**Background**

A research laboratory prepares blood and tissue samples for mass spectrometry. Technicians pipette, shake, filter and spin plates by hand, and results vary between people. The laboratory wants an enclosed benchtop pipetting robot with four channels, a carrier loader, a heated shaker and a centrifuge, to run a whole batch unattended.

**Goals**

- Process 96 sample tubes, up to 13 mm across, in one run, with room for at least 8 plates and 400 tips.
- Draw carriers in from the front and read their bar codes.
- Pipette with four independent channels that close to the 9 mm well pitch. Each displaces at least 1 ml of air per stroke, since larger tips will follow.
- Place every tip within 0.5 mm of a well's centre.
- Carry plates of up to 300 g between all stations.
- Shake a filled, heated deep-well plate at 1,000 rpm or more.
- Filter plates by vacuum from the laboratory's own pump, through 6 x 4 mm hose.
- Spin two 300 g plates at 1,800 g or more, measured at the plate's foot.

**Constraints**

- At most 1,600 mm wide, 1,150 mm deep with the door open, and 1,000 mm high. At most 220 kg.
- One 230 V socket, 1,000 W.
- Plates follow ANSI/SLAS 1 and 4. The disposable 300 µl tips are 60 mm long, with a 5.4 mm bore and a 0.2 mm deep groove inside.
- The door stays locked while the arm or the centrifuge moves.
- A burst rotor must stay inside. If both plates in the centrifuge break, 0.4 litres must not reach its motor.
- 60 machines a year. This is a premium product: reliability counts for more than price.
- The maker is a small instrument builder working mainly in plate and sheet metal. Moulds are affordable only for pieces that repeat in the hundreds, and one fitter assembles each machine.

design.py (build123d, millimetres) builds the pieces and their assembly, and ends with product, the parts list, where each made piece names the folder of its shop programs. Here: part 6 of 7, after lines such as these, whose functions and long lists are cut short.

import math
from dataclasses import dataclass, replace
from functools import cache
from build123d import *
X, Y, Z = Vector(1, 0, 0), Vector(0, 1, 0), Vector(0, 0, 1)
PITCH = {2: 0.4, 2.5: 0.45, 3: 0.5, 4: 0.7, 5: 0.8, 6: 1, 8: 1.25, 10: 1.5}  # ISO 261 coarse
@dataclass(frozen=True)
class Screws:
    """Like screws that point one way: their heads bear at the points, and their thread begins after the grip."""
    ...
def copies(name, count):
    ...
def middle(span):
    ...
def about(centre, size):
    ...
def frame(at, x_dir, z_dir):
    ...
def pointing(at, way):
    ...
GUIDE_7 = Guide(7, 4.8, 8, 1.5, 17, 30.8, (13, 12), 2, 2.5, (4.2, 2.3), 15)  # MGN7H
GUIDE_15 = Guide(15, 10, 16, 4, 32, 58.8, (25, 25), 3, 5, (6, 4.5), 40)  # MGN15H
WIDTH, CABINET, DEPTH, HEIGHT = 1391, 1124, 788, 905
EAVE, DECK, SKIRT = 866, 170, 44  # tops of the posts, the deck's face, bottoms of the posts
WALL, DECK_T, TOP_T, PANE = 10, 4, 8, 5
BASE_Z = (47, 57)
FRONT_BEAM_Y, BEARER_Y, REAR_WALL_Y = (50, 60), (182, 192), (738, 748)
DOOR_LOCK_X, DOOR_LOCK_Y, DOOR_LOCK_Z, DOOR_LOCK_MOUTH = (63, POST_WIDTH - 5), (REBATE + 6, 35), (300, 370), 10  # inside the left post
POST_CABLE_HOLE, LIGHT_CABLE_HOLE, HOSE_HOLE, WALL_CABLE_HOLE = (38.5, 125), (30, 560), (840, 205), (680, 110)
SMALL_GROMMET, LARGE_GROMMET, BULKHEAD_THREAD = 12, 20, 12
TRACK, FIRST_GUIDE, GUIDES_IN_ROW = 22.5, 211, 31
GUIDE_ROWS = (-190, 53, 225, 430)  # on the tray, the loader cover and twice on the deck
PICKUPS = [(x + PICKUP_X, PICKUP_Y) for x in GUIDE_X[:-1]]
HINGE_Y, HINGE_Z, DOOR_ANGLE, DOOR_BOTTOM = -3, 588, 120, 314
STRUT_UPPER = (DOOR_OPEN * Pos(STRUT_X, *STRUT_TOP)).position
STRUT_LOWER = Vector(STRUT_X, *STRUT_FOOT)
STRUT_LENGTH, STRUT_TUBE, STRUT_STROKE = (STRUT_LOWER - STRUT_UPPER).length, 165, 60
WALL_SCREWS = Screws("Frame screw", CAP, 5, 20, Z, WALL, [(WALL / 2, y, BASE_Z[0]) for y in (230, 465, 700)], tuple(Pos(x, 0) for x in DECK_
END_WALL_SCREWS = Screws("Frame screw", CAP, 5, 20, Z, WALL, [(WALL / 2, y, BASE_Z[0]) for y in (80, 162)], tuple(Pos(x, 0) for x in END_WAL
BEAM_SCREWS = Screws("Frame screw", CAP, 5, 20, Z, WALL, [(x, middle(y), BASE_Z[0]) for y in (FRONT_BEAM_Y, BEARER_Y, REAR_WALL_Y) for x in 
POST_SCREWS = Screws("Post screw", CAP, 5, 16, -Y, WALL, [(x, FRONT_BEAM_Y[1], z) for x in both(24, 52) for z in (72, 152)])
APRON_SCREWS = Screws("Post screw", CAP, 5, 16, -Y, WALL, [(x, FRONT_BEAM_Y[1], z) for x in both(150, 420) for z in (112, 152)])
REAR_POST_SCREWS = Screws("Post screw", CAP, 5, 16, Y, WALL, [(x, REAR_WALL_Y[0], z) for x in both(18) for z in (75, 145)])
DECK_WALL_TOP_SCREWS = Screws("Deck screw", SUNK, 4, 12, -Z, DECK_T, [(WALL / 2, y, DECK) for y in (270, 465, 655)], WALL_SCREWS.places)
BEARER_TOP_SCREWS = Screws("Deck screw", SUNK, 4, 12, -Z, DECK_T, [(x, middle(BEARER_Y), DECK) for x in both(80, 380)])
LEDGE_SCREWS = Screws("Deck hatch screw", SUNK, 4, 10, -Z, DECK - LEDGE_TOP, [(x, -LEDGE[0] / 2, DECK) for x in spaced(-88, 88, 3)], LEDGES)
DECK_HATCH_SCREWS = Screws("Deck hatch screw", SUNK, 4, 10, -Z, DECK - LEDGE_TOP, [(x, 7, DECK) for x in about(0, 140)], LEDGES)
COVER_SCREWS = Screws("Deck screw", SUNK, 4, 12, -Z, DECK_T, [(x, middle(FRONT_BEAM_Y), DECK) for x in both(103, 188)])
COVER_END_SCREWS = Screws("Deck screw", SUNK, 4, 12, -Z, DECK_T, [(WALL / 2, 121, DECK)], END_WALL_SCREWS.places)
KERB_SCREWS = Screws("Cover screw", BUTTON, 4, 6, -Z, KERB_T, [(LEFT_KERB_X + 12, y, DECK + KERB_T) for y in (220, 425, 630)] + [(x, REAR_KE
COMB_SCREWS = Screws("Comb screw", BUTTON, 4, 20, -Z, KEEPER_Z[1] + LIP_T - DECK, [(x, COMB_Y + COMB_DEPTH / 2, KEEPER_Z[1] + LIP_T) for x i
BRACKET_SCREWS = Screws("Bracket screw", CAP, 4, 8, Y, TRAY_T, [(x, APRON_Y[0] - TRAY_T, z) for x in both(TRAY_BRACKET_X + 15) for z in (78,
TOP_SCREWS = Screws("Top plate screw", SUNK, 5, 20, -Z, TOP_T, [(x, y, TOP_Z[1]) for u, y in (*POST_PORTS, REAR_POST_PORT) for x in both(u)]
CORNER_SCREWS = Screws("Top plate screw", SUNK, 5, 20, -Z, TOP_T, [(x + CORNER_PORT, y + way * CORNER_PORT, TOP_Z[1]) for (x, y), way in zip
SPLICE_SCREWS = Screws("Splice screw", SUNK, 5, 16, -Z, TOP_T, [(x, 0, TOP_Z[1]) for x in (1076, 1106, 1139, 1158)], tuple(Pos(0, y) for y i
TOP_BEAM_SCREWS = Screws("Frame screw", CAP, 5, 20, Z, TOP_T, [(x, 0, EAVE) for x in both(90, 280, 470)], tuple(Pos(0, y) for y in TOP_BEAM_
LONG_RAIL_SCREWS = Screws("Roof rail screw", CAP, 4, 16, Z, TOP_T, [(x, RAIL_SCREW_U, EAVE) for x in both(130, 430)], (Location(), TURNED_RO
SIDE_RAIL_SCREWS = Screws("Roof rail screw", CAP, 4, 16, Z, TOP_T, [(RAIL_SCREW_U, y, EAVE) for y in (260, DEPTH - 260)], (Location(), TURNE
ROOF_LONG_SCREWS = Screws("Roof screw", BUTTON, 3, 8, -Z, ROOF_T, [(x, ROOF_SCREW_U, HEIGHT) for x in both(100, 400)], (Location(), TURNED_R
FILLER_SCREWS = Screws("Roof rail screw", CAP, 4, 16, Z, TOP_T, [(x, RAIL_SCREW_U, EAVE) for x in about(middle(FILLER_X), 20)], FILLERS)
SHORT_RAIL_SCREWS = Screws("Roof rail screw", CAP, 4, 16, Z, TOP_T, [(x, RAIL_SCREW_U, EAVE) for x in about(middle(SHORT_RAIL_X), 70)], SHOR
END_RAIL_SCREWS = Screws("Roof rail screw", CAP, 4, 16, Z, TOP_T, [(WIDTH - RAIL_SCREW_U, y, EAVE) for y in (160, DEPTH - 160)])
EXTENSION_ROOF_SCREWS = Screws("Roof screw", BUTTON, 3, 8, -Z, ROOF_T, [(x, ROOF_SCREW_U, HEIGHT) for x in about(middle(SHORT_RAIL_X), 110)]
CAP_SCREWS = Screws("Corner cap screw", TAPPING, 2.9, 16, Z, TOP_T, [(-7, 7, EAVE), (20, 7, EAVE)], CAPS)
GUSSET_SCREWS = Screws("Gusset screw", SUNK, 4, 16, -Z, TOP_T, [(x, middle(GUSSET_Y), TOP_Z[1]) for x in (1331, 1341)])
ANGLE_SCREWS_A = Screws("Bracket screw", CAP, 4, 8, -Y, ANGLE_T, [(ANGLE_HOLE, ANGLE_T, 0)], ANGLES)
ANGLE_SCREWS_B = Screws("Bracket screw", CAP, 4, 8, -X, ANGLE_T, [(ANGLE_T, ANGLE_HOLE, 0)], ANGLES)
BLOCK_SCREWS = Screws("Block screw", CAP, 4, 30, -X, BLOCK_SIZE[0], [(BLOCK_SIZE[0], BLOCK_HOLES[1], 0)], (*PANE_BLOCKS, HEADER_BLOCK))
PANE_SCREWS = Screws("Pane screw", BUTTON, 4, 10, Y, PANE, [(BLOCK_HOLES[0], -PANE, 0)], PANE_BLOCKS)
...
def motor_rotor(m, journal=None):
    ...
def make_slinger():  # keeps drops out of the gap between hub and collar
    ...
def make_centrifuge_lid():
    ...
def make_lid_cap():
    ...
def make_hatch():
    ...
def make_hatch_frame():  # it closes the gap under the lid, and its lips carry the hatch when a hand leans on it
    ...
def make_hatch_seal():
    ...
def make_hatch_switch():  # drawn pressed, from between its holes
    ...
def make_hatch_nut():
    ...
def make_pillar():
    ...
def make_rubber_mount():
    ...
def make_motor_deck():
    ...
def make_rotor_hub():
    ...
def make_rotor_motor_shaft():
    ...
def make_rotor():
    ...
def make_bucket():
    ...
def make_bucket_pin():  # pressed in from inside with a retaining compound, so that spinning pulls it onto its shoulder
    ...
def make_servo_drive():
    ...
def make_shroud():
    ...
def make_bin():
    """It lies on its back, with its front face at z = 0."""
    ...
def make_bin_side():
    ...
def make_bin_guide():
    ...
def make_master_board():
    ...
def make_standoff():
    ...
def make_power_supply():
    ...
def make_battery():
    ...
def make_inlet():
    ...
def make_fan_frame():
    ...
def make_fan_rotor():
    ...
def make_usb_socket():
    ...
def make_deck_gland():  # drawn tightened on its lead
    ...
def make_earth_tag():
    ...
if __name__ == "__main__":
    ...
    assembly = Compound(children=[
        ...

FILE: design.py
        CENTRIFUGE * Pos(0, 0, SLINGER_Z) * make_slinger(),  # Slinger-1
        CENTRIFUGE * make_centrifuge_lid(),  # Centrifuge lid-1
        CENTRIFUGE * make_lid_cap(),  # Lid cap-1
        HATCH_RAIL * rail(GUIDE_7, HATCH_RAIL_Y[1] - HATCH_RAIL_Y[0], HATCH_RAIL_HOLES),  # Hatch rail-1
        HATCH_CARRIAGE * carriage(GUIDE_7),  # Hatch carriage-1
        CENTRIFUGE * make_hatch(),  # Hatch-1
        CENTRIFUGE * make_hatch_frame(),  # Hatch frame-1
        CENTRIFUGE * make_hatch_seal(),  # Hatch seal-1
        *[place * make_hatch_switch() for place in HATCH_SWITCHES],  # Hatch switch
        CENTRIFUGE * make_hatch_nut(),  # Hatch nut-1
        HATCH_MOTOR_AT * motor_case(HATCH_MOTOR),  # Hatch motor-1
        HATCH_MOTOR_AT * motor_rotor(HATCH_MOTOR),  # Hatch motor lead screw-1
        *[CENTRIFUGE * Pos(x, y) * make_pillar() for x, y in PILLARS],  # Pillar
        *[CENTRIFUGE * Pos(x, y, MOTOR_DECK_Z[0] - MOUNT[1]) * make_rubber_mount() for x, y in PILLARS],  # Rubber mount
        CENTRIFUGE * make_motor_deck(),  # Motor deck-1
        CENTRIFUGE * Pos(0, 0, MOTOR_DECK_Z[0]) * motor_case(ROTOR_MOTOR),  # Rotor motor-1
        CENTRIFUGE * Pos(0, 0, MOTOR_DECK_Z[0]) * make_rotor_motor_shaft(),  # Rotor motor shaft-1
        CENTRIFUGE * make_rotor_hub(),  # Rotor hub-1
        CENTRIFUGE * tightened(HUB_SET_SCREW),  # Hub set screw-1
        CENTRIFUGE * pointing((DRUM_R, 0, DRUM_CABLE_Z), X) * grommet(LARGE_GROMMET),  # Drum grommet-1
        CENTRIFUGE * make_rotor(),  # Rotor-1
        *[place * make_bucket() for place in BUCKETS],  # Bucket
        *[place * pointing((way * ROTOR_ARM_X[0], 0, middle(ROTOR_Z)), X * way) * make_bucket_pin() for place in BUCKETS for way in (-1, 1)],  # Bucket pin
        SERVO_DRIVE * make_servo_drive(),  # Servo drive-1
        CENTRIFUGE * make_shroud(),  # Shroud-1
        frame((0, BIN_Y[0], 0), X, -Y) * make_bin(),  # Bin-1
        *[Pos(x, 0) * make_bin_side() for x in (BIN_X[0], BIN_X[1] - BIN_T)],  # Bin side
        make_bin_guide(),  # Bin guide-1
        MASTER * make_master_board(),  # Master board-1
        *[Pos(x, y, BASE_Z[1]) * make_standoff() for x, y in MASTER_HOLES],  # Standoff
        Pos(*SUPPLY_AT, BASE_Z[1]) * make_power_supply(),  # Power supply-1
        Pos(*BATTERY_AT, BASE_Z[1]) * make_battery(),  # Battery-1
        INLET * make_inlet(),  # Mains inlet-1
        FAN * make_fan_frame(),  # Fan frame-1
        FAN * make_fan_rotor(),  # Fan rotor-1
        pointing((USB_AT[0], REAR_WALL_Y[1], USB_AT[1]), Y) * make_usb_socket(),  # USB socket-1
        *[place * make_earth_tag() for place in EARTH_POINTS],  # Earth tag
        *[place * Pos(0, 0, 1) * sleeve(*EARTH_WASHER) for place in EARTH_POINTS],  # Earth washer
        Pos(*RISER_HOLE, DECK) * grommet(LARGE_GROMMET),  # Deck grommet-1
        Pos(*GLAND_AT, DECK) * make_deck_gland(),  # Deck gland-1
        pointing((POST_CABLE_HOLE[0], FRONT_BEAM_Y[1], POST_CABLE_HOLE[1]), Y) * grommet(LARGE_GROMMET, 17),  # Post grommet-1
        *[place * grommet(SMALL_GROMMET) for place in GROMMETS],  # Grommet
        *[place * grommet(LARGE_GROMMET, WALL) for place in WALL_HOLES],  # Wall grommet
        *fitted(WALL_SCREWS, END_WALL_SCREWS, BEAM_SCREWS, TOP_BEAM_SCREWS, DOCK_TOP_SCREWS),  # Frame screw
        *fitted(POST_SCREWS, APRON_SCREWS, REAR_POST_SCREWS, IDLER_POST_SCREWS, WASTE_POST_SCREWS),  # Post screw
        *fitted(DECK_WALL_TOP_SCREWS, BEARER_TOP_SCREWS, COVER_SCREWS, COVER_END_SCREWS),  # Deck screw
        *fitted(LEDGE_SCREWS, DECK_HATCH_SCREWS),  # Deck hatch screw
        *fitted(KERB_SCREWS, CABLE_COVER_SCREWS),  # Cover screw
        *fitted(COMB_SCREWS),  # Comb screw
        *fitted(BRACKET_SCREWS, ANGLE_SCREWS_A, ANGLE_SCREWS_B, UPRIGHT_SCREWS, SERVO_DRIVE_SCREWS),  # Bracket screw

        *fitted(TOP_SCREWS, CORNER_SCREWS),  # Top plate screw
        *fitted(SPLICE_SCREWS),  # Splice screw
        *fitted(LONG_RAIL_SCREWS, SIDE_RAIL_SCREWS, FILLER_SCREWS, SHORT_RAIL_SCREWS, END_RAIL_SCREWS),  # Roof rail screw
        *fitted(ROOF_LONG_SCREWS, EXTENSION_ROOF_SCREWS),  # Roof screw
        *fitted(CAP_SCREWS),  # Corner cap screw
        *fitted(GUSSET_SCREWS),  # Gusset screw
        *fitted(BLOCK_SCREWS, STRUT_BLOCK_SCREWS),  # Block screw
        *fitted(PANE_SCREWS, REAR_PANE_SCREWS),  # Pane screw
        *fitted(HEADER_SCREWS, UPPER_PANE_SCREWS),  # Upper pane screw
        *fitted(POST_FACE_SCREWS, BLANKING_SCREWS),  # Blanking screw
        *fitted(HOUSING_SCREWS),  # Housing screw
        *fitted(DOOR_LOCK_SCREWS),  # Door switch screw
        *fitted(FIXED_LEAF_SCREWS),  # Hinge screw
        *fitted(DOOR_LEAF_SCREWS),  # Door hinge screw
        *fitted(HANDLE_SCREWS),  # Handle screw
        *fitted(FRONT_RAIL_SCREWS, REAR_RAIL_SCREWS, X_CARRIAGE_SCREWS, LOADER_RAIL_SCREWS, BAND_SCREWS),  # Rail screw
        *fitted(X_BRACKET_SCREWS),  # X bracket screw
        *fitted(X_MOTOR_SCREWS),  # X motor screw
        *fitted(JACK_SCREW),  # Jack screw
        *fitted(X_STOP_SCREWS, LOADER_STOP_SCREWS),  # Stop screw
        *fitted(TROUGH_SCREWS, SKIRT_SCREWS, CHAIN_BRACKET_SCREWS, TOWER_COVER_SCREWS, BAND_NOSE_SCREW, BAND_TAIL_SCREW, DRIP_TRAY_SCREWS, WASTE_PLATE_SCREWS),  # Panel screw
        *fitted(CHAIN_END_SCREWS),  # Chain screw
        *fitted(CHANNEL_SCREWS, TOWER_SCREWS),  # Tower screw
        *fitted(FRONT_PLATE_SCREWS, YOKE_SCREWS, CLAMP_BLOCK_SCREWS),  # Arm screw
        *fitted(CLAMP_SCREWS),  # Belt clamp screw
        *fitted(END_BLOCK_SCREWS),  # End block screw
        *fitted(GUARD_SCREW),  # Drip guard screw
        *fitted(SHOE_SCREWS),  # Tower shoe screw
        *fitted(ARM_BOARD_SCREWS),  # Arm board screw
        *fitted(Y_RAIL_SCREWS),  # Y rail screw
        *fitted(RACK_SCREWS),  # Rack screw
        *fitted(Y_CARRIAGE_SCREWS, Z_RAIL_SCREWS, Z_MOTOR_SCREWS, PLUNGER_MOTOR_SCREWS, DRIVE_BOARD_SCREWS, DRIVER_SCREWS, MOVING_BAR_SCREWS, FIXED_BAR_SCREWS, SHAKER_BOARD_SCREWS, SOLENOID_SCREWS),  # Channel screw
        *fitted(FRAME_SCREWS),  # Channel frame screw
        *fitted(MOUNT_SCREWS),  # Y mount screw
        *fitted(Y_MOTOR_SCREWS, MOTOR_PLATE_SCREWS, LOCK_MOTOR_SCREWS),  # Channel motor screw
        *fitted(Z_CARRIAGE_SCREWS),  # Z carriage screw
        *fitted(HEAD_SCREWS),  # Head screw
        *fitted(LOADER_BRACKET_SCREWS, HOLDER_SCREWS),  # Loader bracket screw
        *fitted(LOADER_MOTOR_SCREWS),  # Loader motor screw
        *fitted(SLED_SCREWS, BELT_CAP_SCREWS),  # Sled screw
        *fitted(LIFT_RAIL_SCREWS, LIFT_CARRIAGE_SCREWS, FEED_MOTOR_SCREWS),  # Lift rail screw
        *fitted(LIFT_MOTOR_SCREWS),  # Lift motor screw
        *fitted(SCANNER_SCREWS),  # Scanner screw
        *fitted(HOLDER_COVER_SCREWS),  # Holder cover screw
        *fitted(RISER_SCREWS),  # Band riser screw
        *fitted(BOX_SCREWS, CARRIER_HANDLE_SCREWS, TUBE_BLOCK_SCREWS, TROUGH_BLOCK_SCREWS),  # Runner screw
        *fitted(TIP_LID_SCREWS),  # Tip lid screw
        *fitted(PLATE_LID_SCREWS),  # Plate lid screw
        *fitted(NEST_SCREWS),  # Nest screw
        *fitted(MODULE_SCREWS),  # Module screw
        *fitted(PEDESTAL_SCREWS),  # Pedestal screw
        *fitted(UNIT_SCREWS),  # Unit screw
        *fitted(MANIFOLD_SCREWS),  # Manifold screw
        *fitted(SHAKER_MOTOR_SCREWS),  # Shaker motor screw
        *fitted(CRANK_SCREW),  # Crank screw
        *fitted(VENT_SCREW),  # Vent screw
        *fitted(TOOL_HOLDER_SCREWS),  # Tool holder screw
        *fitted(PILLAR_SCREWS),  # Pillar screw
        *fitted(DOCK_LOW_SCREWS, DRUM_SCREWS, CENTRIFUGE_LID_SCREWS),  # Drum screw
        *fitted(SHROUD_SCREWS, BIN_GUIDE_SCREWS),  # Shroud screw
        *fitted(MOUNT_TOP_SCREWS),  # Rubber mount screw
        *fitted(ROTOR_MOTOR_SCREWS),  # Rotor motor screw
        *fitted(ROTOR_SCREWS),  # Rotor screw
        *fitted(HUB_SCREW),  # Hub screw
        *fitted(HATCH_RAIL_SCREWS, HATCH_SCREWS, HATCH_MOTOR_SCREWS),  # Hatch screw
        *fitted(HATCH_NUT_SCREWS),  # Hatch nut screw
        *fitted(HATCH_FRAME_SCREWS),  # Hatch frame screw
        *fitted(HATCH_SWITCH_SCREWS),  # Hatch switch screw
        *fitted(LID_CAP_SCREWS),  # Lid cap screw
        *fitted(SUPPLY_SCREWS),  # Supply screw
        *fitted(EARTH_SCREWS),  # Earth screw
        *fitted(POST_EARTH_SCREW),  # Post earth screw
        *fitted(INLET_SCREWS),  # Inlet screw
        *fitted(FAN_SCREWS),  # Fan screw
        *fitted(MASTER_SCREWS),  # Master board screw
    ])

    PALE, WHITE, GREY, DARK, BLACK = "#d2d2d1 paint", "#e9e9e9 paint", "#8b8c8d paint", "#47484b paint", "#18191b paint"
    BLACK_PLASTIC, DARK_PLASTIC, TINTED, ANODISED = "#151516 plastic", "#3b3c3f plastic", "smoked grey clear", "black anodised aluminium"
    PLATE, SHEET, PROFILE, STAINLESS = "aluminium 6061-T6", "aluminium 5052-H32", "aluminium 6063-T6", "stainless steel 304"
    ACETAL, BRASS, TURNED_STAINLESS, STEEL = "acetal (POM)", "brass C360", "stainless steel 303", "mild steel S235"
    pieces, joins, bodies, joints, couples, loops, stops, springs, drives = {}, [], {"frame": []}, [], [], [], [], [], []

    def made(material, finish, *names, **more):
        for name in names:
            pieces[name] = {"folder": name.lower().replace(" ", "_"), "material": material, "finish": finish, **more}

    def bought(name, sold_as, material=None, finish=None, grams=None, **more):
        given = {"bought": sold_as, "material": material, "finish": finish, "grams": grams, **more}
        pieces[name] = {key: value for key, value in given.items() if value}

    def thread(d, start, end, male=False, pitch=None):
        return {"male": male, "d": d, "pitch": pitch or PITCH[d], "from": list(start), "to": list(end)}

    def bought_motor(name, m, rotor="shaft", **more):
        face = [] if m.flange else [thread(m.screw, (x, y, m.tapped_span()[0]), (x, y, m.tapped_span()[1])) for x, y in m.holes]
        bought(name, m.sold_as, STEEL, BLACK if m.square else "steel", 0.75 * m.grams, threads=face)
        bought(f"{name} {rotor}", m.sold_as, STAINLESS, "steel", 0.25 * m.grams, **more)

    def bought_guide(name, guide, length):
        sold_as = f"profile rail and carriage miniature {guide.size}, long, {length:g} long"
        tapped_holes = [thread(guide.screw, (x, y, guide.height), (x, y, guide.height - guide.thread_depth)) for x, y in guide.holes()]
        bought(f"{name} rail", sold_as, "bearing steel", "ground steel", round(length * {7: 0.22, 15: 1.06}[guide.size]))
        bought(f"{name} carriage", sold_as, "bearing steel", "ground steel", {7: 15, 15: 92}[guide.size], threads=tapped_holes)

    # Every screw on the arm, the channels, the loader, the shaker and the centrifuge that goes into metal takes a medium threadlocker.
    for screws in [value for value in globals().values() if isinstance(value, Screws)]:
        bought(screws.name, screws.sold_as(), finish="stainless steel")

    made(PLATE, DARK, "Base plate", "Front beam", "Deck bearer", "Rear wall", "Outer wall", "Deck wall", "End wall", "Door rail")
    made(PLATE, "aluminium", "Top plate", "Extension top plate", "Top beam", "Splice bar", "Strut block", "Deck ledge")
    made(PLATE, BLACK, "Hinge rail", "Pane block", "Corner gusset")
    made(PROFILE, PALE, "Front post left", "Front post right", "Corner post front", "Front sill", "Side sill", "Header")
    made(PROFILE, DARK, "Apron", "Rear post left", "Rear post right", "Corner post rear", "Rear sill", "Rear ledge", "Door handle", "Corner angle")
    made(PROFILE, WHITE, "Roof rail", "Roof side rail", "Roof filler", "Extension roof rail", "Roof end rail")
    made("PA12", WHITE, "Corner cap")
    made(SHEET, WHITE, "Roof", "Extension roof")
    made(SHEET, PALE, "Left housing")
    made(SHEET, "#66676a paint", "Loader cover", "Cable cover")
    made(STAINLESS, "brushed stainless steel", "Deck", "Deck hatch", "Guide strip", "Left kerb", "Rear kerb", "Tray rib", "Tray bracket left", "Tray bracket right")
    made(STAINLESS, "polished stainless steel", "Tray")
    made(ACETAL, BLACK_PLASTIC, "Track guide", set=True)
    made(ACETAL, BLACK_PLASTIC, "Stop comb")
    made(STEEL, "zinc steel", "Keeper bar", "Keeper lip")
    made("rubber EPDM", "black rubber", "Deck gasket")
    made("acrylic", TINTED, "Extension front pane", "Extension side pane", "Upper pane", "Door pane")
    made("acrylic", "clear", "Extension rear pane", "Rear pane")
    made("rubber EPDM", "#3c3c3e rubber", "Door seal")
    bought("Foot", "levelling foot 40, M10 stud, rubber pad", STEEL, "black rubber", 70, threads=[thread(10, (0, 0, 30), (0, 0, BASE_Z[1]), True)])
    bought("Housing spacer", "spacer sleeve 10 x 4.3 x 24", PLATE, "aluminium")
    bought("Power switch", "lit latching push switch, two poles, 250 V 10 A, 22 mm, square bezel", "PC", BLACK_PLASTIC, 24)
    bought("Power switch button", pieces["Power switch"]["bought"], "PC", "#12b41e plastic", 2)
    bought("Door switch", "guard-locking door switch, locked by a spring and released by a 24 V 5 W solenoid, two positively opened contacts 24 V 1 A, 20 x 20 x 70, with pin striker", "PA6-GF30", DARK_PLASTIC, 90,
           threads=[thread(3, (DOOR_LOCK_X[1], y, z), (DOOR_LOCK_X[1] - 8, y, z)) for _, y, z in DOOR_LOCK_SCREWS.points])
    bought("Door striker", "striker pin 6 x 17 with M4 stud, for a guard-locking door switch", STAINLESS, "blackened steel", 5, threads=[thread(4, (0, 0, 0), (0, 0, -9), True)])
    bought("Door bumper", "FOOT 10x2", finish="#3c3c3e rubber")
    pieces["Door stud"] = pieces["Door bumper"]
    bought("Pick-up magnet", "MAGNET 4x4")
    bought("Dome nut", "DIN1587 M4")
    bought("Hinge washer", "ISO7089 M4")
    bought("Foot nut", "ISO4032 M10")
    bought("Hinge fixed leaf", "adjustable torque hinge 54 x 52, black, friction set to 1.9 N m", "zinc", "#2b2b2e paint", 34)
    bought("Hinge door leaf", pieces["Hinge fixed leaf"]["bought"], "zinc", "#2b2b2e paint", 34)
    bought("Light strip", "addressable LED strip 5 V 2 W, 30 LEDs at 22.5, self-adhesive", "PC", "#b9b4aa plastic", 30)
    bought("Gas spring tube", f"gas spring with eyes 6/15, stroke {STRUT_STROKE}, length {STRUT_LENGTH:.0f}, 130 N", STEEL, DARK, 75)
    bought("Gas spring rod", pieces["Gas spring tube"]["bought"], "steel C45", "chrome", 30)
    bought("Upper strut pin", "shoulder screw 6 x 8, M5, 12.9", "alloy steel 42CrMo4", "zinc steel", threads=[thread(5, (0, 0, 0), (0, 0, -9.5), True)])
    bought("Lower strut pin", "shoulder screw 6 x 12, M5, 12.9", "alloy steel 42CrMo4", "zinc steel", threads=[thread(5, (0, 0, 0), (0, 0, -9.5), True)])
    bought("Strut spacer", "spacer sleeve 10 x 6.1 x 5", STAINLESS, "steel")
    bought("Strut washer", "large washer 5.3 x 15 x 1.2", STAINLESS, "steel")

    made(PLATE, ANODISED, "Arm front plate", "Arm left plate", "Front yoke", "Rear yoke", "Y slide", "Y motor mount", "Channel frame", "Z slide")
    made(PLATE, DARK, "Arm right plate", "End block")
    made(PLATE, GREY, "Tower")
    made(PLATE, "#cfcac0 paint", "Drip guard")
    made(PLATE, "aluminium", "Idler post", "Stop block", "Belt block", "Belt clamp", "Head body", "Motor plate", "Squeeze collar")
    made(PROFILE, "aluminium", "Tower guide")
    made(SHEET, GREY, "Tower cover", "Cable trough", "Band trough", "Band driver")
    made("resin", BLACK_PLASTIC, "Band bar")
    made(SHEET, DARK, "Arm skirt")
    made(SHEET, BLACK, "Cable bracket")
    made(STEEL, "zinc steel", "X motor bracket")
    made(ACETAL, BLACK_PLASTIC, "Tower shoe")
    made(BRASS, "brass", "Y pinion", "Motor gear", "Screw gear")
    made(BRASS, "brass", "Plunger nut", "Preload nut", "Plunger plug", "Lock nut")
    made("rubber EPDM", "black rubber", "Z buffer")
    made(STAINLESS, "stainless steel", "Plunger", "Cylinder", "Squeeze sleeve", "Ejector sleeve", "Ejector arm", "Ejector spring", "Preload spring")
    made(TURNED_STAINLESS, "stainless steel", "Squeeze ring", "Ejector ring", "Ejector rod", "Cylinder plug", "Coupler", "Lock lever")
    made("resin", "grey plastic", "Sensor cap")
    made("FR4", "#14553f plastic", "Arm board", "Drive board")
    bought_guide("Front X", GUIDE_15, X_RAIL_X[0][1] - X_RAIL_X[0][0])
    bought_guide("Rear X", GUIDE_15, X_RAIL_X[1][1] - X_RAIL_X[1][0])
    bought_guide("Y", GUIDE_7, Y_RAIL_Y[1] - Y_RAIL_Y[0])
    bought_guide("Z", GUIDE_7, Z_RAIL_H[1] - Z_RAIL_H[0])
    bought_motor("X motor", X_MOTOR)
    bought_motor("Y motor", Y_MOTOR)
    bought_motor("Z motor", Z_MOTOR, "lead screw", threads=[thread(5, (0, 0, 8), (0, 0, Z_MOTOR.shaft[1]), True, Z_LEAD)])
    bought_motor("Plunger motor", PLUNGER_MOTOR)
    bought_motor("Lock motor", LOCK_MOTOR, "lead screw", threads=[thread(3, (0, 0, 6), (0, 0, LOCK_MOTOR.shaft[1]), True)])
    hub_thread = lambda s: [thread(s.d, (max(s.motor.shaft[0] / 2, s.top().X - s.length), 0, s.z), s.top())]
    bought("X pulley", "timing pulley HTD 5M, 24 teeth, 15 mm belt, bore 10 with keyway", PLATE, "aluminium", 60, threads=hub_thread(X_SET_SCREW))
    bought("X set screw", X_SET_SCREW.sold_as())
    bought("X key", "parallel key DIN 6885 A 3 x 3 x 22", "steel C45", "steel")
    bought("Y set screw", Y_SET_SCREW.sold_as())
    bought("X idler", "idler pulley HTD 5M, 24 teeth, 15 mm belt, with ball bearings, bore 8", PLATE, "aluminium", 70)
    bought("X idler pin", "shoulder screw 8 x 20, M6", "alloy steel 42CrMo4", "blackened steel", threads=[thread(6, (0, 0, 0), (0, 0, -11), True)])
    bought("X belt", "timing belt HTD 5M, 5 mm pitch, 15 wide, 2440 long, steel cords", "rubber", "black rubber", 140, flexible=True)
    bought("Buffer", "polyurethane buffer 10 x 15, 90 Shore A, with M5 stud", "TPU", "black rubber", 4, threads=[thread(BUFFER_STUD[0], (0, 0, 0), (0, 0, -BUFFER_STUD[1]), True)])
    bought("Chain end", f"cable chain {CHAIN_END[1]} x {CHAIN_END[2]}, radius {CHAIN_RADIUS}, {CHAIN_RUN + math.pi * CHAIN_RADIUS:.0f} long, with two end brackets and strain relief", "PA6-GF30", BLACK_PLASTIC)
    bought("Home switch", "inductive home switch M5 x 22, 24 V, 1.5 mm", STAINLESS, "steel", 3, threads=[thread(5, (0, 0, SWITCH_TIP), (0, 0, SWITCH_TIP - SWITCH_LENGTH), True)])
    bought("Y rack", "rack module 0.8, 6 x 7, 594 long, tapped M3", STAINLESS, "steel", 170, threads=[thread(3, (SEAT_U, y, 0), (SEAT_U - RACK_THREAD, y, 0)) for y in RACK_HOLES])
    bought("Z nut", "round nut 8 x 14 for lead screw 5 x 2", "phosphor bronze", "bronze", 4, threads=[thread(5, (0, 0, 0), (0, 0, Z_NUT[1]), pitch=Z_LEAD)])
    bought("Plunger lead screw", "precision lead screw M3 x 0.5, 140 long, with journal", TURNED_STAINLESS, "steel", 7, threads=[thread(3, (0, 0, PLUNGER_SCREW_H[0]), (0, 0, 250), True)])
    for ring in ("Z bearing outer ring", "Z bearing inner ring", "Plunger bearing outer ring", "Plunger bearing inner ring"):
        bought(ring, "BEARING 683")
    bought("Plunger seal", "rod seal 4.7 x 5.8 x 2, FKM with PTFE lip", "rubber FKM", "black rubber", 0.1)
    bought("Coupler O-ring", f"O-ring {SHANK} x {O_RING_CORD}, 70 Shore A", "rubber FKM", "black rubber")
    bought("Head pin", "ISO2338 3x8")

    bought("Dowel pin", f"ISO2338 {DOWEL[0]}x{DOWEL[1]}")
    bought("Pressure nipple", "capillary elbow 2 x 1, 90 degrees, for 3 x 1.6 hose", STAINLESS, "steel")
    bought("Lever pin", "ISO2338 2x10")
    bought("Ejector clip", "DIN6799 1.5")
    bought("Tip", "disposable pipette tip 300 microlitres, conductive", "PP", BLACK_PLASTIC, 0.4)
    bought("Arm board spacer", "nylon spacer 6 x 3.2 x 5", "PA6", "white plastic")
    bought("Drive board spacer", "nylon spacer 4 x 2.2 x 1", "PA6", "white plastic")

    made(STEEL, "zinc steel", "Loader motor bracket", "Loader idler bracket", "Lift upright", "Lift angle")
    made(PLATE, "aluminium", "Sled", "Belt cap", "Feed wheel")
    made(ACETAL, BLACK_PLASTIC, "Feed gear")
    made("PA12", BLACK_PLASTIC, "Scanner holder", "Band clamp", "Band riser")
    made(SHEET, BLACK, "Holder cover", "Drip tray")
    bought_guide("Loader", GUIDE_15, LOADER_RAIL_X[1] - LOADER_RAIL_X[0])
    bought_guide("Lift", GUIDE_7, LIFT_RAIL_Z[1] - LIFT_RAIL_Z[0])
    bought_motor("Loader motor", LOADER_MOTOR)
    bought_motor("Lift motor", LIFT_MOTOR, "lead screw", threads=[thread(5, (0, 0, 3), (0, 0, LIFT_MOTOR.shaft[1]), True, Z_LEAD)])
    bought_motor("Feed motor", FEED_MOTOR)
    pieces["Lift nut"] = pieces["Z nut"]
    bought("Loader pulley", "pulley for 2 mm toothed belt, 20 teeth, bore 5", PLATE, "aluminium", 6, threads=hub_thread(LOADER_SET_SCREW))
    bought("Loader set screw", LOADER_SET_SCREW.sold_as())
    bought("Feed set screw", FEED_SET_SCREW.sold_as())
    bought("Feed gear pin", "shoulder screw 6 x 10, M4", STAINLESS, "steel", threads=[thread(4, (0, 0, 0), (0, 0, -6), True)])
    bought("Loader idler", "idler pulley GT2, 20 teeth, 6 mm belt, with ball bearings, bore 5", PLATE, "aluminium", 7)
    bought("Loader idler pin", "shoulder screw 5 x 16, M4", STAINLESS, "steel", threads=[thread(4, (0, 0, 0), (0, 0, -6), True)])
    bought("Loader belt", "timing belt GT2, 2 mm pitch, 6 wide, 2080 long", "rubber", "black rubber", 16, flexible=True)
    bought("Scanner", "laser bar code scanner 24 V 4 W, RS-232, 82 x 41 x 68", "aluminium A380", "#d81f2a paint", 270,
           threads=[thread(4, (x, SCANNER_SIZE[1], z), (x, SCANNER_SIZE[1] - 7, z)) for x, z in SCANNER_HOLES])
    bought("Scanner display", pieces["Scanner"]["bought"], "PC", DARK_PLASTIC, 1)

    made(ACETAL, BLACK_PLASTIC, "Runner")
    bought("Home magnet", "MAGNET 6x3")
    bought("Runner magnet", "MAGNET 4x10")
    made("phenolic laminate", DARK_PLASTIC, "Cross link")
    made(PLATE, "#3c3d40 paint", "Manifold")
    made(SHEET, "#3c3d40 paint", "Tip carrier box", "Plate carrier box", "Plate carrier lid", "Pedestal")
    made(STAINLESS, "brushed stainless steel", "Tip carrier lid", "Waste plate")
    made("PA12", BLACK_PLASTIC, "Trough block front", "Trough block rear")
    made("PBT-GF30", BLACK_PLASTIC, "Plate nest")
    made("PBT-GF30", "#7d84a0 plastic", "Shaker nest", folder="plate_nest")
    made("PA12", DARK_PLASTIC, "Carrier handle")
    made("ABS", "#55565a plastic", "Tube block")
    made("PA12", "#f1f1f3 plastic", "Shaker housing")
    made(PLATE, ANODISED, "Module rail", "Module plate", "Gripper paddle")
    made(PLATE, "aluminium", "Shaker platform", "Plate clamp", "Collar frame")
    made(STAINLESS, "stainless steel", "Clamp spring")
    made(PLATE, "#d9d5cc paint", "Waste post", "Tool holder")
    made(BRASS, "brass", "Eccentric")
    made(TURNED_STAINLESS, "stainless steel", "Paddle socket")
    made("acrylic", TINTED, "Vacuum collar")
    made("foam", "black rubber", "Manifold gasket", "Collar gasket")
    made("rubber EPDM", "black rubber", "Paddle pad")
    bought("Reagent trough", "reagent trough 60 ml", "PP", "#bccbdc plastic", 14, prop=True)
    bought("Deep-well plate", "deep-well plate, 96 x 2 ml, ANSI/SLAS", "PP", "#e6e6e8 plastic", 95, prop=True)
    bought("Pin plate", "96-pin plate, ANSI/SLAS", "PP", BLACK_PLASTIC, 120, prop=True)
    bought("Tip rack", "rack of 96 pipette tips, 300 microlitres", "PP", "#ecebe4 plastic", 20, prop=True)
    bought("Racked tips", pieces["Tip rack"]["bought"], "PP", "#222325 plastic", 40, prop=True)
    bought_motor("Shaker motor", SHAKER_MOTOR)
    bought("Shaker bearing inner ring", "BEARING 6800")
    bought("Shaker bearing outer ring", "BEARING 6800")
    bought("Platform pin", "ISO2338 5x12")
    bought("Heater", "cartridge heater 4 x 50, 24 V 40 W, with thermistor and thermal fuse", STAINLESS, "steel", 4)
    bought("Shaker set screw", SHAKER_SET_SCREW.sold_as())
    bought("Crank washer", "large washer 4.3 x 12 x 1", STAINLESS, "steel")
    bought("Solenoid", "tubular push solenoid 19 x 36, 24 V, 8 N over 8 mm at 10% duty, with return spring", STEEL, "zinc steel", 60,
           threads=[thread(2, (x, 0, 0), (x, 0, -5)) for x, _, _ in SOLENOID_SCREWS.points])
    bought("Solenoid plunger", pieces["Solenoid"]["bought"], STEEL, "nickel", 11)
    bought("Collar pin", "ISO2338 4x20")
    bought("Tip lid nut", "ISO4032 M3")
    bought("Vent washer", "sealing washer 5.3 x 9 x 1", "PA6", BLACK_PLASTIC)
    bought("Bulkhead", "bulkhead hose connector M12 x 1 for 6 x 4 hose", BRASS, "nickel", 16, threads=[thread(BULKHEAD_THREAD, (0, 0, 0), (0, 0, -WALL), True, 1)])
    bought("Hose nipple", "hose nipple M5 with seal, for 6 x 4 hose", BRASS, "nickel", 3, threads=[thread(5, (0, 0, 0), (0, 0, -5), True)])

    made(PLATE, "#232a36 paint", "Floor plate")
    made(PLATE, DARK, "Dock block")
    made(STAINLESS, "#b4b5b7 paint", "Drum", "Drum ring", "Chamber floor", "Chamber collar")
    made("rubber EPDM", "black rubber", "Slinger")
    made("felt", "grey felt", "Hatch seal")
    made("alloy steel 42CrMo4", "nickel", "Bucket pin")
    made(PLATE, "#c9cacc paint", "Centrifuge lid")
    made("PA12", "#c9cacc plastic", "Lid cap", "Hatch frame")
    made(PLATE, "#c8b877 paint", "Hatch")
    made(BRASS, "brass", "Hatch nut")
    made(PLATE, "aluminium", "Pillar", "Motor deck")
    made("aluminium 7075-T6", "aluminium", "Rotor", "Rotor hub", "Bucket")
    made(STAINLESS, "brushed stainless steel", "Bin", "Bin side")
    made(SHEET, DARK, "Shroud", "Bin guide")
    bought_guide("Hatch", GUIDE_7, HATCH_RAIL_Y[1] - HATCH_RAIL_Y[0])
    bought_motor("Hatch motor", HATCH_MOTOR, "lead screw", threads=[thread(3, (0, 0, 5), (0, 0, HATCH_MOTOR.shaft[1]), True)])
    bought_motor("Rotor motor", ROTOR_MOTOR, threads=[thread(HUB_SCREW.d, (0, 0, ROTOR_MOTOR.shaft[1]), (0, 0, ROTOR_MOTOR.shaft[1] - 12.5))])
    bought("Rubber mount", "rubber buffer mount 20 x 20 M6, stud and tapped hole", "rubber NR", "black rubber", 20,
           threads=[thread(6, (0, 0, 0), (0, 0, -12), True), thread(6, (0, 0, MOUNT[1]), (0, 0, MOUNT[1] - 7))])
    bought("Hub set screw", HUB_SET_SCREW.sold_as())
    bought("Hatch switch", "snap-action switch with pin plunger and gold contacts, 24 V 1 A, case 19.8 x 10.2 x 6.4", "PBT-GF30", BLACK_PLASTIC, 2)
    bought("Drum grommet", "push-in grommet for a 20 mm hole, bore 16", "rubber EPDM", "black rubber", 1)
    bought("Lead clip", "push-in cable clip with fir-tree foot for a 4.8 hole, eye 6", "PA6", BLACK_PLASTIC, 0.4)
    bought("Servo drive", "enclosed servo drive 230 V 400 W, CAN, with two-channel safe torque off, standstill contact, brake output, brake resistor and imbalance sensor", PLATE, DARK, 700)

    made("FR4", "#14553f plastic", "Master board")
    bought("Standoff", "hexagon standoff M3 x 10, stud and tapped hole", BRASS, "nickel", 2, threads=[thread(3, (0, 0, 0), (0, 0, -6), True), thread(3, (0, 0, MASTER_GAP), (0, 0, MASTER_GAP - 6))])
    bought("Power supply", "enclosed power supply 24 V 600 W, 25 A, 225 x 124 x 41", PLATE, "aluminium", 950, threads=[thread(4, (x, y, 0), (x, y, 5)) for x, y in SUPPLY_HOLES])
    bought("Battery", "battery back-up unit 24 V 15 A, lithium iron phosphate 1.1 Ah, with charger and fuse, 170 x 90 x 45", PLATE, DARK, 700, threads=[thread(4, (x, y, 0), (x, y, 5)) for x, y in SUPPLY_HOLES])
    bought("Mains inlet", "IEC appliance inlet C14, 10 A, with fuse and filter, screwed", "PA6", BLACK_PLASTIC, 40)
    bought("Fan frame", "80 mm fan with brushless motor, 24 V 2.4 W, 64 m3/h", "PBT-GF30", BLACK_PLASTIC, 44)
    bought("Fan rotor", pieces["Fan frame"]["bought"], "PBT-GF30", DARK_PLASTIC, 30)
    bought("USB socket", "USB type B panel socket, M20 x 1", "PA6", BLACK_PLASTIC, 12, threads=[thread(20, (0, 0, 0), (0, 0, -20), True, 1)])
    bought("Earth washer", "serrated lock washer 4.3 x 8 x 0.5", "spring steel", "zinc steel")
    bought("Earth tag", "ring terminal M4, 1.5 mm2", "copper", "tin", 1)
    bought("Deck grommet", "push-in grommet for a 20 mm hole, bore 16", "rubber EPDM", "black rubber", 1)
    bought("Post grommet", "push-in grommet for a 20 mm hole, bore 16, 17 long", "rubber EPDM", "black rubber", 3)
    bought("Grommet", "push-in grommet for a 12 mm hole, bore 8", "rubber EPDM", "black rubber", 0.5)
    bought("Wall grommet", "push-in grommet for a 20 mm hole, bore 16, 10 long", "rubber EPDM", "black rubber", 2)
    bought("Deck gland", "cable gland M12 x 1.5, IP68, for 3 to 6.5 cable, with sealing ring", "PA6", BLACK_PLASTIC, 4, threads=[thread(GLAND_THREAD[0], (0, 0, 0), (0, 0, -GLAND_THREAD[2]), True, GLAND_THREAD[1])])

    def join(kind, *pairs):
        joins.extend([a, b, kind] for a, b in pairs)

    GUIDE_NAMES = [copies("Track guide", len(GUIDE_ROWS) * GUIDES_IN_ROW)[k * GUIDES_IN_ROW:][:GUIDES_IN_ROW] for k in range(len(GUIDE_ROWS))]
    PICKUP_NAMES = copies("Pick-up magnet", len(PICKUPS))
    TRAY_BRACKETS = ["Tray rib-1", "Tray bracket left-1", "Tray bracket right-1"]
    FIXED_BAR_NAMES = copies("Band bar", 2 * CHANNEL_COUNT)[CHANNEL_COUNT:]
    *ARM_DOWEL_NAMES, JACK_DOWEL_NAME, CLAMP_PIVOT_NAME = copies("Dowel pin", len(DOWELS))
    Y_BUFFER_NAME = copies("Buffer", len(BUFFERS))[-1]
    join("press", *zip(ARM_DOWEL_NAMES, 2 * (2 * ["Arm left plate-1"] + 2 * ["Arm right plate-1"])), *zip(ARM_DOWEL_NAMES, 4 * ["Arm front plate-1"] + 4 * ["Tower-1"]),
         (JACK_DOWEL_NAME, "Extension top plate-1"), (CLAMP_PIVOT_NAME, "Shaker platform-1"))
    join("stake", *[(guide, sheet) for row, sheet in zip(GUIDE_NAMES, ("Guide strip-1", "Loader cover-1", "Deck-1", "Deck-1")) for guide in row])
    join("weld", *[(bracket, "Tray-1") for bracket in TRAY_BRACKETS])  # TIG stitches from below
    join("snap", ("Power switch-1", "Front post left-1"))
    join("glue", ("Door bumper-1", "Front post left-1"), ("Door bumper-2", "Front post right-1"), ("Door seal-1", "Front post left-1"),
         ("Door seal-2", "Front post right-1"), ("Light strip-1", "Door pane-1"), ("Door stud-1", "Door pane-1"), *[(name, "Loader cover-1") for name in PICKUP_NAMES])

    def of(k, *names):
        return [f"{name}-{k + 1}" for name in names]

    def pair_of(k, name):
        return [f"{name}-{2 * k + 1}", f"{name}-{2 * k + 2}"]

    for k in range(CHANNEL_COUNT):
        join("press", of(k, "Z bearing outer ring", "Channel frame"), of(k, "Z bearing inner ring", "Z motor lead screw"), *zip(pair_of(k, "Lever pin"), of(k, "Head body", "Lock nut")),
             *zip(pair_of(k, "Plunger bearing inner ring"), 2 * of(k, "Plunger lead screw")), *zip(pair_of(k, "Head pin"), 2 * of(k, "Head body")))
        join("glue", of(k, "Z nut", "Z slide"), of(k, "Plunger", "Plunger nut"), of(k, "Plunger plug", "Plunger"), of(k, "Cylinder", "Head body"),  # retaining compound
             of(k, "Cylinder plug", "Cylinder"), of(k, "Pressure nipple", "Head body"), of(k, "Squeeze ring", "Squeeze sleeve"), of(k, "Squeeze collar", "Squeeze sleeve"),
             of(k, "Ejector ring", "Ejector sleeve"), of(k, "Z buffer", "Channel frame"), *zip(pair_of(k, "Plunger bearing outer ring"), 2 * of(k, "Head body")),
             of(k, "Motor gear", "Plunger motor shaft"), of(k, "Screw gear", "Plunger lead screw"), of(k, "Coupler", "Cylinder plug"), of(k, "Sensor cap", "Drive board"))
        join("solder", of(k, "Ejector arm", "Ejector sleeve"), of(k, "Ejector rod", "Ejector arm"))  # silver solder

    join("glue", ("Lift nut-1", "Lift angle-1"), ("Scanner display-1", "Scanner-1"))  # the display comes fitted in the scanner

    NEST_NAMES = [*copies("Plate nest", len(NESTS) - 1), "Shaker nest-1"]
    PLATE_NAMES = copies("Deep-well plate", len(NEST_NAMES))
    join("rests", *zip(PLATE_NAMES, NEST_NAMES), ("Pin plate-1", f"Plate nest-{len(NESTS)}"), *[(rack, "Tip carrier lid-1") for rack in copies("Tip rack", 5)],
         *zip(copies("Reagent trough", 5), 3 * ["Trough block front-1"] + 2 * ["Trough block rear-1"]), ("Vacuum collar-1", "Manifold gasket-1"), ("Vacuum collar-2", "Pedestal-2"),
         *[(paddle, "Tool holder-1") for paddle in copies("Gripper paddle", 2)])
    join("glue", ("Manifold gasket-1", "Manifold-1"), ("Heater-1", "Shaker platform-1"), of(0, "Shaker bearing outer ring", "Shaker platform"))  # heater and bearing with compounds for 150 degrees
    for k in range(2):
        join("glue", of(k, "Collar frame", "Vacuum collar"), of(k, "Collar gasket", "Vacuum collar"), of(k, "Paddle socket", "Gripper paddle"), of(k, "Paddle pad", "Gripper paddle"))
    PLATFORM_PINS, HOUSING_PINS = [copies("Platform pin", 4)[k::2] for k in range(2)]
    join("press", *[(pin, "Shaker platform-1") for pin in PLATFORM_PINS], *[(pin, "Manifold-1") for pin in copies("Collar pin", 2)])
    join("glue", *[(pin, "Shaker housing-1") for pin in HOUSING_PINS])  # epoxy, in a jig
    join("press", *[of(k, name, "Runner") for k in range(len(RUNNERS)) for name in ("Home magnet", "Runner magnet")])

    join("weld", *[(ring, "Drum-1") for ring in copies("Drum ring", 2)], *[(side, "Bin-1") for side in copies("Bin side", 2)])
    join("weld", ("Chamber floor-1", "Drum-1"), ("Chamber collar-1", "Chamber floor-1"))  # all round, watertight
    join("glue", ("Slinger-1", "Rotor hub-1"), ("Hatch seal-1", "Hatch frame-1"))
    join("press", ("Drum grommet-1", "Drum-1"), *[(clip, "Drum ring-2") for clip in copies("Lead clip", len(LEAD_CLIPS))], *[(pin, "Rotor-1") for pin in copies("Bucket pin", 4)])

    join("press", of(0, "Post grommet", "Front beam"), of(0, "Deck grommet", "Deck"), *zip(copies("Grommet", 3), of(0, "Front post left", "Rear kerb", "Rear kerb")),
         *zip(copies("Wall grommet", 2), copies("Deck wall", 2)))

    bodies["door"] = ["Door pane-1", "Door rail-1", "Door handle-1", "Light strip-1", "Strut block-1", "Door striker-1", "Door stud-1", "Upper strut pin-1", *copies("Hinge door leaf", 4),
                      *copies("Dome nut", 8), *copies("Hinge washer", 8), *DOOR_LEAF_SCREWS.names(), *HANDLE_SCREWS.names(), *STRUT_BLOCK_SCREWS.names()]
    bodies["gas spring tube"], bodies["gas spring rod"] = ["Gas spring tube-1"], ["Gas spring rod-1"]

    ARM_SCREWS = (FRONT_PLATE_SCREWS, TOWER_SCREWS, YOKE_SCREWS, CLAMP_BLOCK_SCREWS, CLAMP_SCREWS, END_BLOCK_SCREWS, GUARD_SCREW, BLANKING_SCREWS, SKIRT_SCREWS,
                  CHAIN_BRACKET_SCREWS, TOWER_COVER_SCREWS, SHOE_SCREWS, ARM_BOARD_SCREWS, Y_RAIL_SCREWS, RACK_SCREWS, X_CARRIAGE_SCREWS, BAND_NOSE_SCREW, BAND_TAIL_SCREW, FIXED_BAR_SCREWS)
    bodies["arm"] = [*of(0, "Arm left plate", "Arm right plate", "Arm front plate", "Tower", "Tower cover", "Tower shoe", "Front yoke", "Rear yoke", "Belt block", "Belt clamp", "End block",
                         "Drip guard", "Arm skirt", "Cable bracket", "Arm board", "Front X carriage"), *copies("Rear X carriage", 2), *copies("Arm board spacer", 3), *copies("Y rail", 4),
                     *copies("Y rack", 2), "Band trough-1", Y_BUFFER_NAME, *FIXED_BAR_NAMES, *ARM_DOWEL_NAMES, "Chain end-2", *CHAIN_END_SCREWS.names(1), *[name for s in ARM_SCREWS for name in s.names()]]
    bodies["x rotor"], bodies["x idler"] = of(0, "X motor shaft", "X key", "X pulley", "X set screw"), ["X idler-1"]
    for k in range(CHANNEL_COUNT):
        n, held_by = k + 1, lambda *sets: [name for s in sets for name in s.names(k)]
        drive_board = lambda unit: [*of(unit, "Drive board"), *pair_of(unit, "Drive board spacer"), *DRIVE_BOARD_SCREWS.names(unit)]
        bodies[f"channel {n}"] = [*of(k, "Y slide", "Y motor mount", "Y motor", "Channel frame", "Z rail", "Z motor", "Z buffer", "Z bearing outer ring", "Band driver", "Band bar"), *pair_of(k, "Y carriage"), *drive_board(k + CHANNEL_COUNT),
                                  *held_by(Y_CARRIAGE_SCREWS, FRAME_SCREWS, MOUNT_SCREWS, Y_MOTOR_SCREWS, Z_RAIL_SCREWS, Z_MOTOR_SCREWS, DRIVER_SCREWS, MOVING_BAR_SCREWS)]
        bodies[f"y rotor {n}"] = of(k, "Y motor shaft", "Y pinion", "Y set screw")
        bodies[f"z rotor {n}"] = of(k, "Z motor lead screw", "Z bearing inner ring")
        bodies[f"head {n}"] = [*of(k, "Z carriage", "Z slide", "Z nut", "Head body", "Motor plate", "Plunger motor", "Plunger seal", "Cylinder", "Cylinder plug", "Coupler",
                                   "Coupler O-ring", "Pressure nipple", "Sensor cap", "Lock motor", "Ejector spring"), pair_of(k, "Lever pin")[0], *pair_of(k, "Plunger bearing outer ring"), *pair_of(k, "Head pin"), *drive_board(k),
                               *held_by(Z_CARRIAGE_SCREWS, HEAD_SCREWS, MOTOR_PLATE_SCREWS, PLUNGER_MOTOR_SCREWS, LOCK_MOTOR_SCREWS)]
        bodies[f"plunger rotor {n}"] = of(k, "Plunger motor shaft", "Motor gear")
        bodies[f"plunger screw {n}"] = [*of(k, "Plunger lead screw", "Screw gear"), *pair_of(k, "Plunger bearing inner ring")]
        bodies[f"plunger {n}"] = of(k, "Plunger nut", "Plunger", "Plunger plug", "Preload spring")
        bodies[f"preload nut {n}"] = of(k, "Preload nut")
        bodies[f"lock rotor {n}"] = of(k, "Lock motor lead screw")
        bodies[f"lock nut {n}"] = [*of(k, "Lock nut"), pair_of(k, "Lever pin")[1]]
        bodies[f"lock lever {n}"] = of(k, "Lock lever")
        bodies[f"squeeze sleeve {n}"] = of(k, "Squeeze sleeve", "Squeeze ring", "Squeeze collar")
        bodies[f"ejector {n}"] = of(k, "Ejector sleeve", "Ejector ring", "Ejector arm", "Ejector rod", "Ejector clip")
        bodies[f"tip {n}"] = of(k, "Tip")

    def screws_of(*sets):
        return [name for s in sets for name in s.names()]

    bodies["loader"] = [*of(0, "Loader carriage", "Sled", "Belt cap", "Lift upright", "Lift rail", "Lift motor", "Scanner holder", "Holder cover", "Scanner", "Scanner display", "Band riser"), "Band clamp-2",
                        *screws_of(RISER_SCREWS, SLED_SCREWS, BELT_CAP_SCREWS, UPRIGHT_SCREWS, LIFT_RAIL_SCREWS, LIFT_MOTOR_SCREWS, HOLDER_SCREWS, SCANNER_SCREWS, HOLDER_COVER_SCREWS)]
    bodies["loader rotor"], bodies["loader idler"] = of(0, "Loader motor shaft", "Loader pulley", "Loader set screw"), ["Loader idler-1"]

    bodies["lift"] = [*of(0, "Lift carriage", "Lift angle", "Lift nut", "Feed motor"), *copies("Feed gear pin", 2), *screws_of(LIFT_CARRIAGE_SCREWS, FEED_MOTOR_SCREWS)]
    bodies["lift rotor"], bodies["feed wheel"] = ["Lift motor lead screw-1"], of(0, "Feed motor shaft", "Feed wheel", "Feed set screw")
    bodies["feed idler"], bodies["front feed wheel"] = ["Feed gear-1"], ["Feed gear-2"]

    wide_carrier = lambda k: [*pair_of(k, "Runner"), *pair_of(k, "Home magnet"), *pair_of(k, "Runner magnet"), *BOX_SCREWS.names(2 * k), *BOX_SCREWS.names(2 * k + 1), *(TIP_LID_SCREWS, PLATE_LID_SCREWS)[k].names()]
    narrow_carrier = lambda k: [*of(k + 4, "Runner", "Home magnet", "Runner magnet"), *of(k, "Carrier handle"), *CARRIER_HANDLE_SCREWS.names(k)]
    CARRIERS = {"tip carrier": [*wide_carrier(0), *of(0, "Tip carrier box", "Tip carrier lid"), *copies("Tip lid nut", 4), *copies("Tip rack", 5), *copies("Racked tips", 5)],
                "plate carrier": [*wide_carrier(1), *of(0, "Plate carrier box", "Plate carrier lid"), *NEST_NAMES[:5], *PLATE_NAMES[:5], *NEST_SCREWS.names()[:10]],
                "trough carrier": [*narrow_carrier(0), *of(0, "Trough block front", "Trough block rear"), *copies("Reagent trough", 5), *TROUGH_BLOCK_SCREWS.names()],
                **{f"tube carrier {k + 1}": [*narrow_carrier(k + 1), *pair_of(k, "Tube block"), *TUBE_BLOCK_SCREWS.names(2 * k), *TUBE_BLOCK_SCREWS.names(2 * k + 1)] for k in range(4)}}
    bodies.update(CARRIERS)
    bodies["eccentric"], bodies["cross link"] = of(0, "Shaker motor shaft", "Eccentric", "Shaker bearing inner ring", "Shaker set screw", "Crank washer", "Crank screw"), ["Cross link-1"]
    bodies["shaker platform"] = [*of(0, "Shaker platform", "Shaker bearing outer ring", "Heater", "Shaker nest", "Clamp spring"), *PLATFORM_PINS, CLAMP_PIVOT_NAME, PLATE_NAMES[-1], *NEST_SCREWS.names(len(NESTS))]
    bodies["plate clamp"], bodies["solenoid plunger"] = ["Plate clamp-1"], ["Solenoid plunger-1"]

    bodies["rotor"] = [*of(0, "Rotor motor shaft", "Rotor hub", "Hub set screw", "Hub screw", "Slinger", "Rotor"), *copies("Bucket pin", 4), *ROTOR_SCREWS.names()]
    for k in range(2):
        bodies[f"bucket {k + 1}"] = of(k, "Bucket")
    bodies["hatch"] = [*of(0, "Hatch", "Hatch carriage", "Hatch nut"), *screws_of(HATCH_SCREWS, HATCH_NUT_SCREWS)]
    bodies["hatch rotor"], bodies["bin"] = ["Hatch motor lead screw-1"], ["Bin-1", *copies("Bin side", 2)]

    bodies["fan rotor"] = ["Fan rotor-1"]

    def joint(name, kind, on, moves, at, axis, span=None, **more):
        joints.append({"name": name, "type": kind, "on": on, "moves": moves, "at": list(at), "axis": list(axis), **({"range": list(span)} if span else {}), **more})

    def couple(follows, driver, ratio, between, **more):
        couples.append({"follows": follows, "drive": driver, "ratio": ratio, "between": between, **more})

    def drive(name, case, rotor, rated, peak, speed, **more):
        drives.append({"joint": name, "by": [case, rotor], "rated": rated, "peak": peak, "speed": speed, **more})

    joint("door", "hinge", "frame", "door", (CABINET / 2, HINGE_Y, HINGE_Z), X, (0, DOOR_ANGLE), holds_by=["Hinge fixed leaf-1", "Hinge door leaf-1"])
    joint("gas spring eye", "hinge", "door", "gas spring tube", STRUT_UPPER, X)
    joint("gas spring", "slide", "gas spring tube", "gas spring rod", STRUT_LOWER, (STRUT_LOWER - STRUT_UPPER).normalized(), (-STRUT_STROKE, 0))
    loops.append({"between": ["gas spring rod", "frame"], "at": list(STRUT_LOWER), "axis": list(X)})
    stops.append({"joint": "door", "at": DOOR_ANGLE, "between": ["Door pane-1", "Door seal-1"]})
    stops.append({"joint": "door", "at": 0, "between": ["Gas spring rod-1", "Gas spring tube-1"]})

    joint("x", "slide", "frame", "arm", (ARM_X, X_RAIL_Y[1], YOKE_Z[1]), X, [x - ARM_X for x in ARM_TRAVEL])
    joint("x rotor", "hinge", "frame", "x rotor", (X_PULLEYS[0], middle(X_BELT_Y), X_BELT_Z), Y)
    joint("x idler", "hinge", "frame", "x idler", (X_PULLEYS[1], middle(X_BELT_Y), X_BELT_Z), Y)
    couple("x rotor", "x", -360 / (X_PULLEY_TEETH * X_BELT_PITCH), ["X pulley-1", "Belt block-1"], belt="X belt-1")
    couple("x idler", "x rotor", 1, ["X idler-1", "X pulley-1"], belt="X belt-1")
    drive("x", "X motor-1", "X motor shaft-1", 120, 240, 500)
    for k, (place, side) in enumerate(zip(CHANNELS, SIDES)):
        n, at = k + 1, lambda u, h, y=0: (place * Pos(u, y, h)).position
        channel, head = f"channel {n}", f"head {n}"
        joint(f"y{n}", "slide", "arm", channel, at(SLIDE_U[1], RACK_H), Y, (FIRST_Y - PARKED_Y, FIRST_Y + Y_TRAVEL - PARKED_Y))
        joint(f"y rotor {n}", "hinge", channel, f"y rotor {n}", pinion_place(k).position, Z)
        couple(f"y rotor {n}", f"y{n}", -side * math.degrees(1 / Y_PITCH_R), [f"Y pinion-{n}", f"Y rack-{k % 2 + 1}"])
        drive(f"y{n}", *of(k, "Y motor", "Y motor shaft"), 30, 45, 300)
        joint(f"z{n}", "slide", channel, head, at(Z_SLIDE_U[1], Z_CARRIAGE_H), Z, (-Z_TRAVEL, 0))
        joint(f"z rotor {n}", "hinge", channel, f"z rotor {n}", at(Z_SCREW_U, Z_CARRIAGE_H), Z)
        couple(f"z rotor {n}", f"z{n}", -360 / Z_LEAD, of(k, "Z motor lead screw", "Z nut"))
        drive(f"z{n}", *of(k, "Z motor", "Z motor lead screw"), 50, 75, 125)
        joint(f"plunger {n}", "slide", head, f"plunger {n}", at(0, PLUNGER_H[1]), Z, (0, PLUNGER_TRAVEL))
        joint(f"plunger screw {n}", "hinge", head, f"plunger screw {n}", at(0, BODY_H[1]), Z)
        joint(f"plunger rotor {n}", "hinge", head, f"plunger rotor {n}", at(PLUNGER_MOTOR_U, middle(GEAR_H)), Z)
        couple(f"plunger screw {n}", f"plunger {n}", -360 / PITCH[3], of(k, "Plunger lead screw", "Plunger nut"))
        joint(f"preload nut {n}", "slide", head, f"preload nut {n}", at(0, middle(PRELOAD_NUT_H)), Z, (0, PLUNGER_TRAVEL))
        couple(f"preload nut {n}", f"plunger screw {n}", -PITCH[3] / 360, of(k, "Preload nut", "Plunger lead screw"))
        springs.append({"copy": f"Preload spring-{n}", "from": [f"plunger {n}", list(at(0, PLUNGER_NUT_H[1]))], "to": [f"preload nut {n}", list(at(0, PRELOAD_NUT_H[0]))]})
        couple(f"plunger rotor {n}", f"plunger screw {n}", -SCREW_GEAR_TEETH / MOTOR_GEAR_TEETH, of(k, "Motor gear", "Screw gear"))
        drive(f"plunger {n}", *of(k, "Plunger motor", "Plunger motor shaft"), 20, 30, 29)
        joint(f"tip lock {n}", "slide", head, f"lock nut {n}", at(LOCK_U, LEVER_H), Z, LOCK_TRAVEL, after={f"tip {n}": -12, f"ejector {n}": EJECTOR_TRAVEL[0]})
        joint(f"lock rotor {n}", "hinge", head, f"lock rotor {n}", at(LOCK_U, LOCK_SHELF_H[1]), Z)
        joint(f"lock lever {n}", "hinge", head, f"lock lever {n}", at(PIVOT_U, LEVER_H), Y)
        joint(f"squeeze sleeve {n}", "slide", head, f"squeeze sleeve {n}", at(0, middle(SQUEEZE_H)), Z, SQUEEZE_TRAVEL)
        couple(f"lock rotor {n}", f"tip lock {n}", -360 / PITCH[3], of(k, "Lock motor lead screw", "Lock nut"))
        drive(f"tip lock {n}", *of(k, "Lock motor", "Lock motor lead screw"), 16, 24, 10)
        for slot, pin, u in ((f"lock lever {n}", f"lock nut {n}", NUT_PIN_U), (f"squeeze sleeve {n}", f"lock lever {n}", 0)):
            loops.append({"between": [slot, pin], "type": "slot", "at": list(at(u, LEVER_H, (FORK_GAP + BODY_T) / 4)), "axis": list(Y), "along": list(X)})
        joint(f"tip {n}", "slide", head, f"tip {n}", at(0, SHOULDER_H), Z, (-12, 0), comes_out=True, holds_by=of(k, "Coupler O-ring", "Tip"))
        joint(f"ejector {n}", "slide", head, f"ejector {n}", at(0, middle(EJECTOR_H)), Z, EJECTOR_TRAVEL, after={f"tip {n}": -12})
        stops.append({"joint": f"ejector {n}", "at": EJECTOR_TRAVEL[0], "between": of(k, "Ejector clip", "Head body")})
        stops.append({"joint": f"ejector {n}", "at": EJECTOR_TRAVEL[1], "between": of(k, "Ejector ring", "Squeeze sleeve")})
        springs.append({"copy": f"Ejector spring-{n}", "from": [head, list(at(ROD_U, BODY_H[0]))], "to": [f"ejector {n}", list(at(ROD_U, EJECTOR_H[1]))]})

    joint("loader", "slide", "frame", "loader", (LOADER_X, LOADER_RAIL_Y, SLED_Z[0]), X, (-LOADER_TRAVEL, 0))
    for name, x in zip(("loader rotor", "loader idler"), LOADER_PULLEYS):
        joint(name, "hinge", "frame", name, (x, middle(LOADER_BELT_Y), LOADER_BELT_Z), Y)
    couple("loader rotor", "loader", -360 / (LOADER_BELT_PITCH * LOADER_PULLEY_TEETH), ["Loader pulley-1", "Belt cap-1"], belt="Loader belt-1")
    couple("loader idler", "loader rotor", 1, ["Loader idler-1", "Loader pulley-1"], belt="Loader belt-1")
    drive("loader", "Loader motor-1", "Loader motor shaft-1", 30, 55, 200)
    joint("engage", "slide", "loader", "lift", (LIFT_X[0], LIFT_Y, LIFT_CARRIAGE_Z), Z, (0, LOADER_LIFT))
    joint("lift rotor", "hinge", "loader", "lift rotor", LIFT_MOTOR_AT.position, Z)
    couple("lift rotor", "engage", -360 / Z_LEAD, ["Lift motor lead screw-1", "Lift nut-1"])
    drive("engage", "Lift motor-1", "Lift motor lead screw-1", 15, 20, 20)
    joint("feed", "hinge", "lift", "feed wheel", FEED_AT, X)
    drive("feed", "Feed motor-1", "Feed motor shaft-1", 0.4, 0.5, 340)
    for name, at in zip(("feed idler", "front feed wheel"), FEED_GEARS):
        joint(name, "hinge", "lift", name, at, X)
    couple("feed idler", "feed", -1, ["Feed gear-1", "Feed wheel-1"])
    couple("front feed wheel", "feed idler", -1, ["Feed gear-2", "Feed gear-1"])

    for (name, members), place in zip(CARRIERS.items(), (TIP_CARRIER, PLATE_CARRIER, *NARROW_CARRIERS)):
        joint(name, "slide", "frame", name, place.position + Vector(TRACK / 2, 75, 3), Y, (-CARRIER_PULL, 0), comes_out=True)
        stops.append({"joint": name, "at": 0, "between": [members[0], "Keeper bar-1"]})
    CRANK_PIN = (PLATFORM * Pos(0, 0, LINK_Z[1] + 2)).position
    joint("shaker", "hinge", "frame", "eccentric", (SHAKER * Pos(0, 0, SHAKER_MOTOR.length)).position, Z)
    joint("shaker platform", "hinge", "eccentric", "shaker platform", CRANK_PIN, Z)
    joint("cross link", "slide", "frame", "cross link", (SHAKER * Pos(LINK_PINS / 2, 0, middle(LINK_Z))).position, X, (-2 * THROW, 0))  # it slides on the housing, held down by the platform 0.2 above it
    for y in about(0, LINK_PINS):
        loops.append({"between": ["cross link", "shaker platform"], "type": "slot", "at": list((PLATFORM * Pos(0, y, middle(LINK_Z))).position), "axis": list(Z), "along": list(Y)})
    drive("shaker", "Shaker motor-1", "Shaker motor shaft-1", 0.06, 0.15, 6 * 1800)  # 1200 rpm with a full deep-well plate
    joint("plate release", "slide", "frame", "solenoid plunger", SOLENOID.position, Y, (0, SOLENOID_STROKE))
    joint("plate clamp", "hinge", "shaker platform", "plate clamp", (PLATFORM * Pos(CLAMP_X, *CLAMP_PIVOT)).position, X, (0, CLAMP_SWING))
    drive("plate release", "Solenoid-1", "Solenoid plunger-1", 8, 8, 100)
    followers = [{"joint": "plate clamp", "between": ["Plate clamp-1", "Solenoid plunger-1"], "toward": -1}]
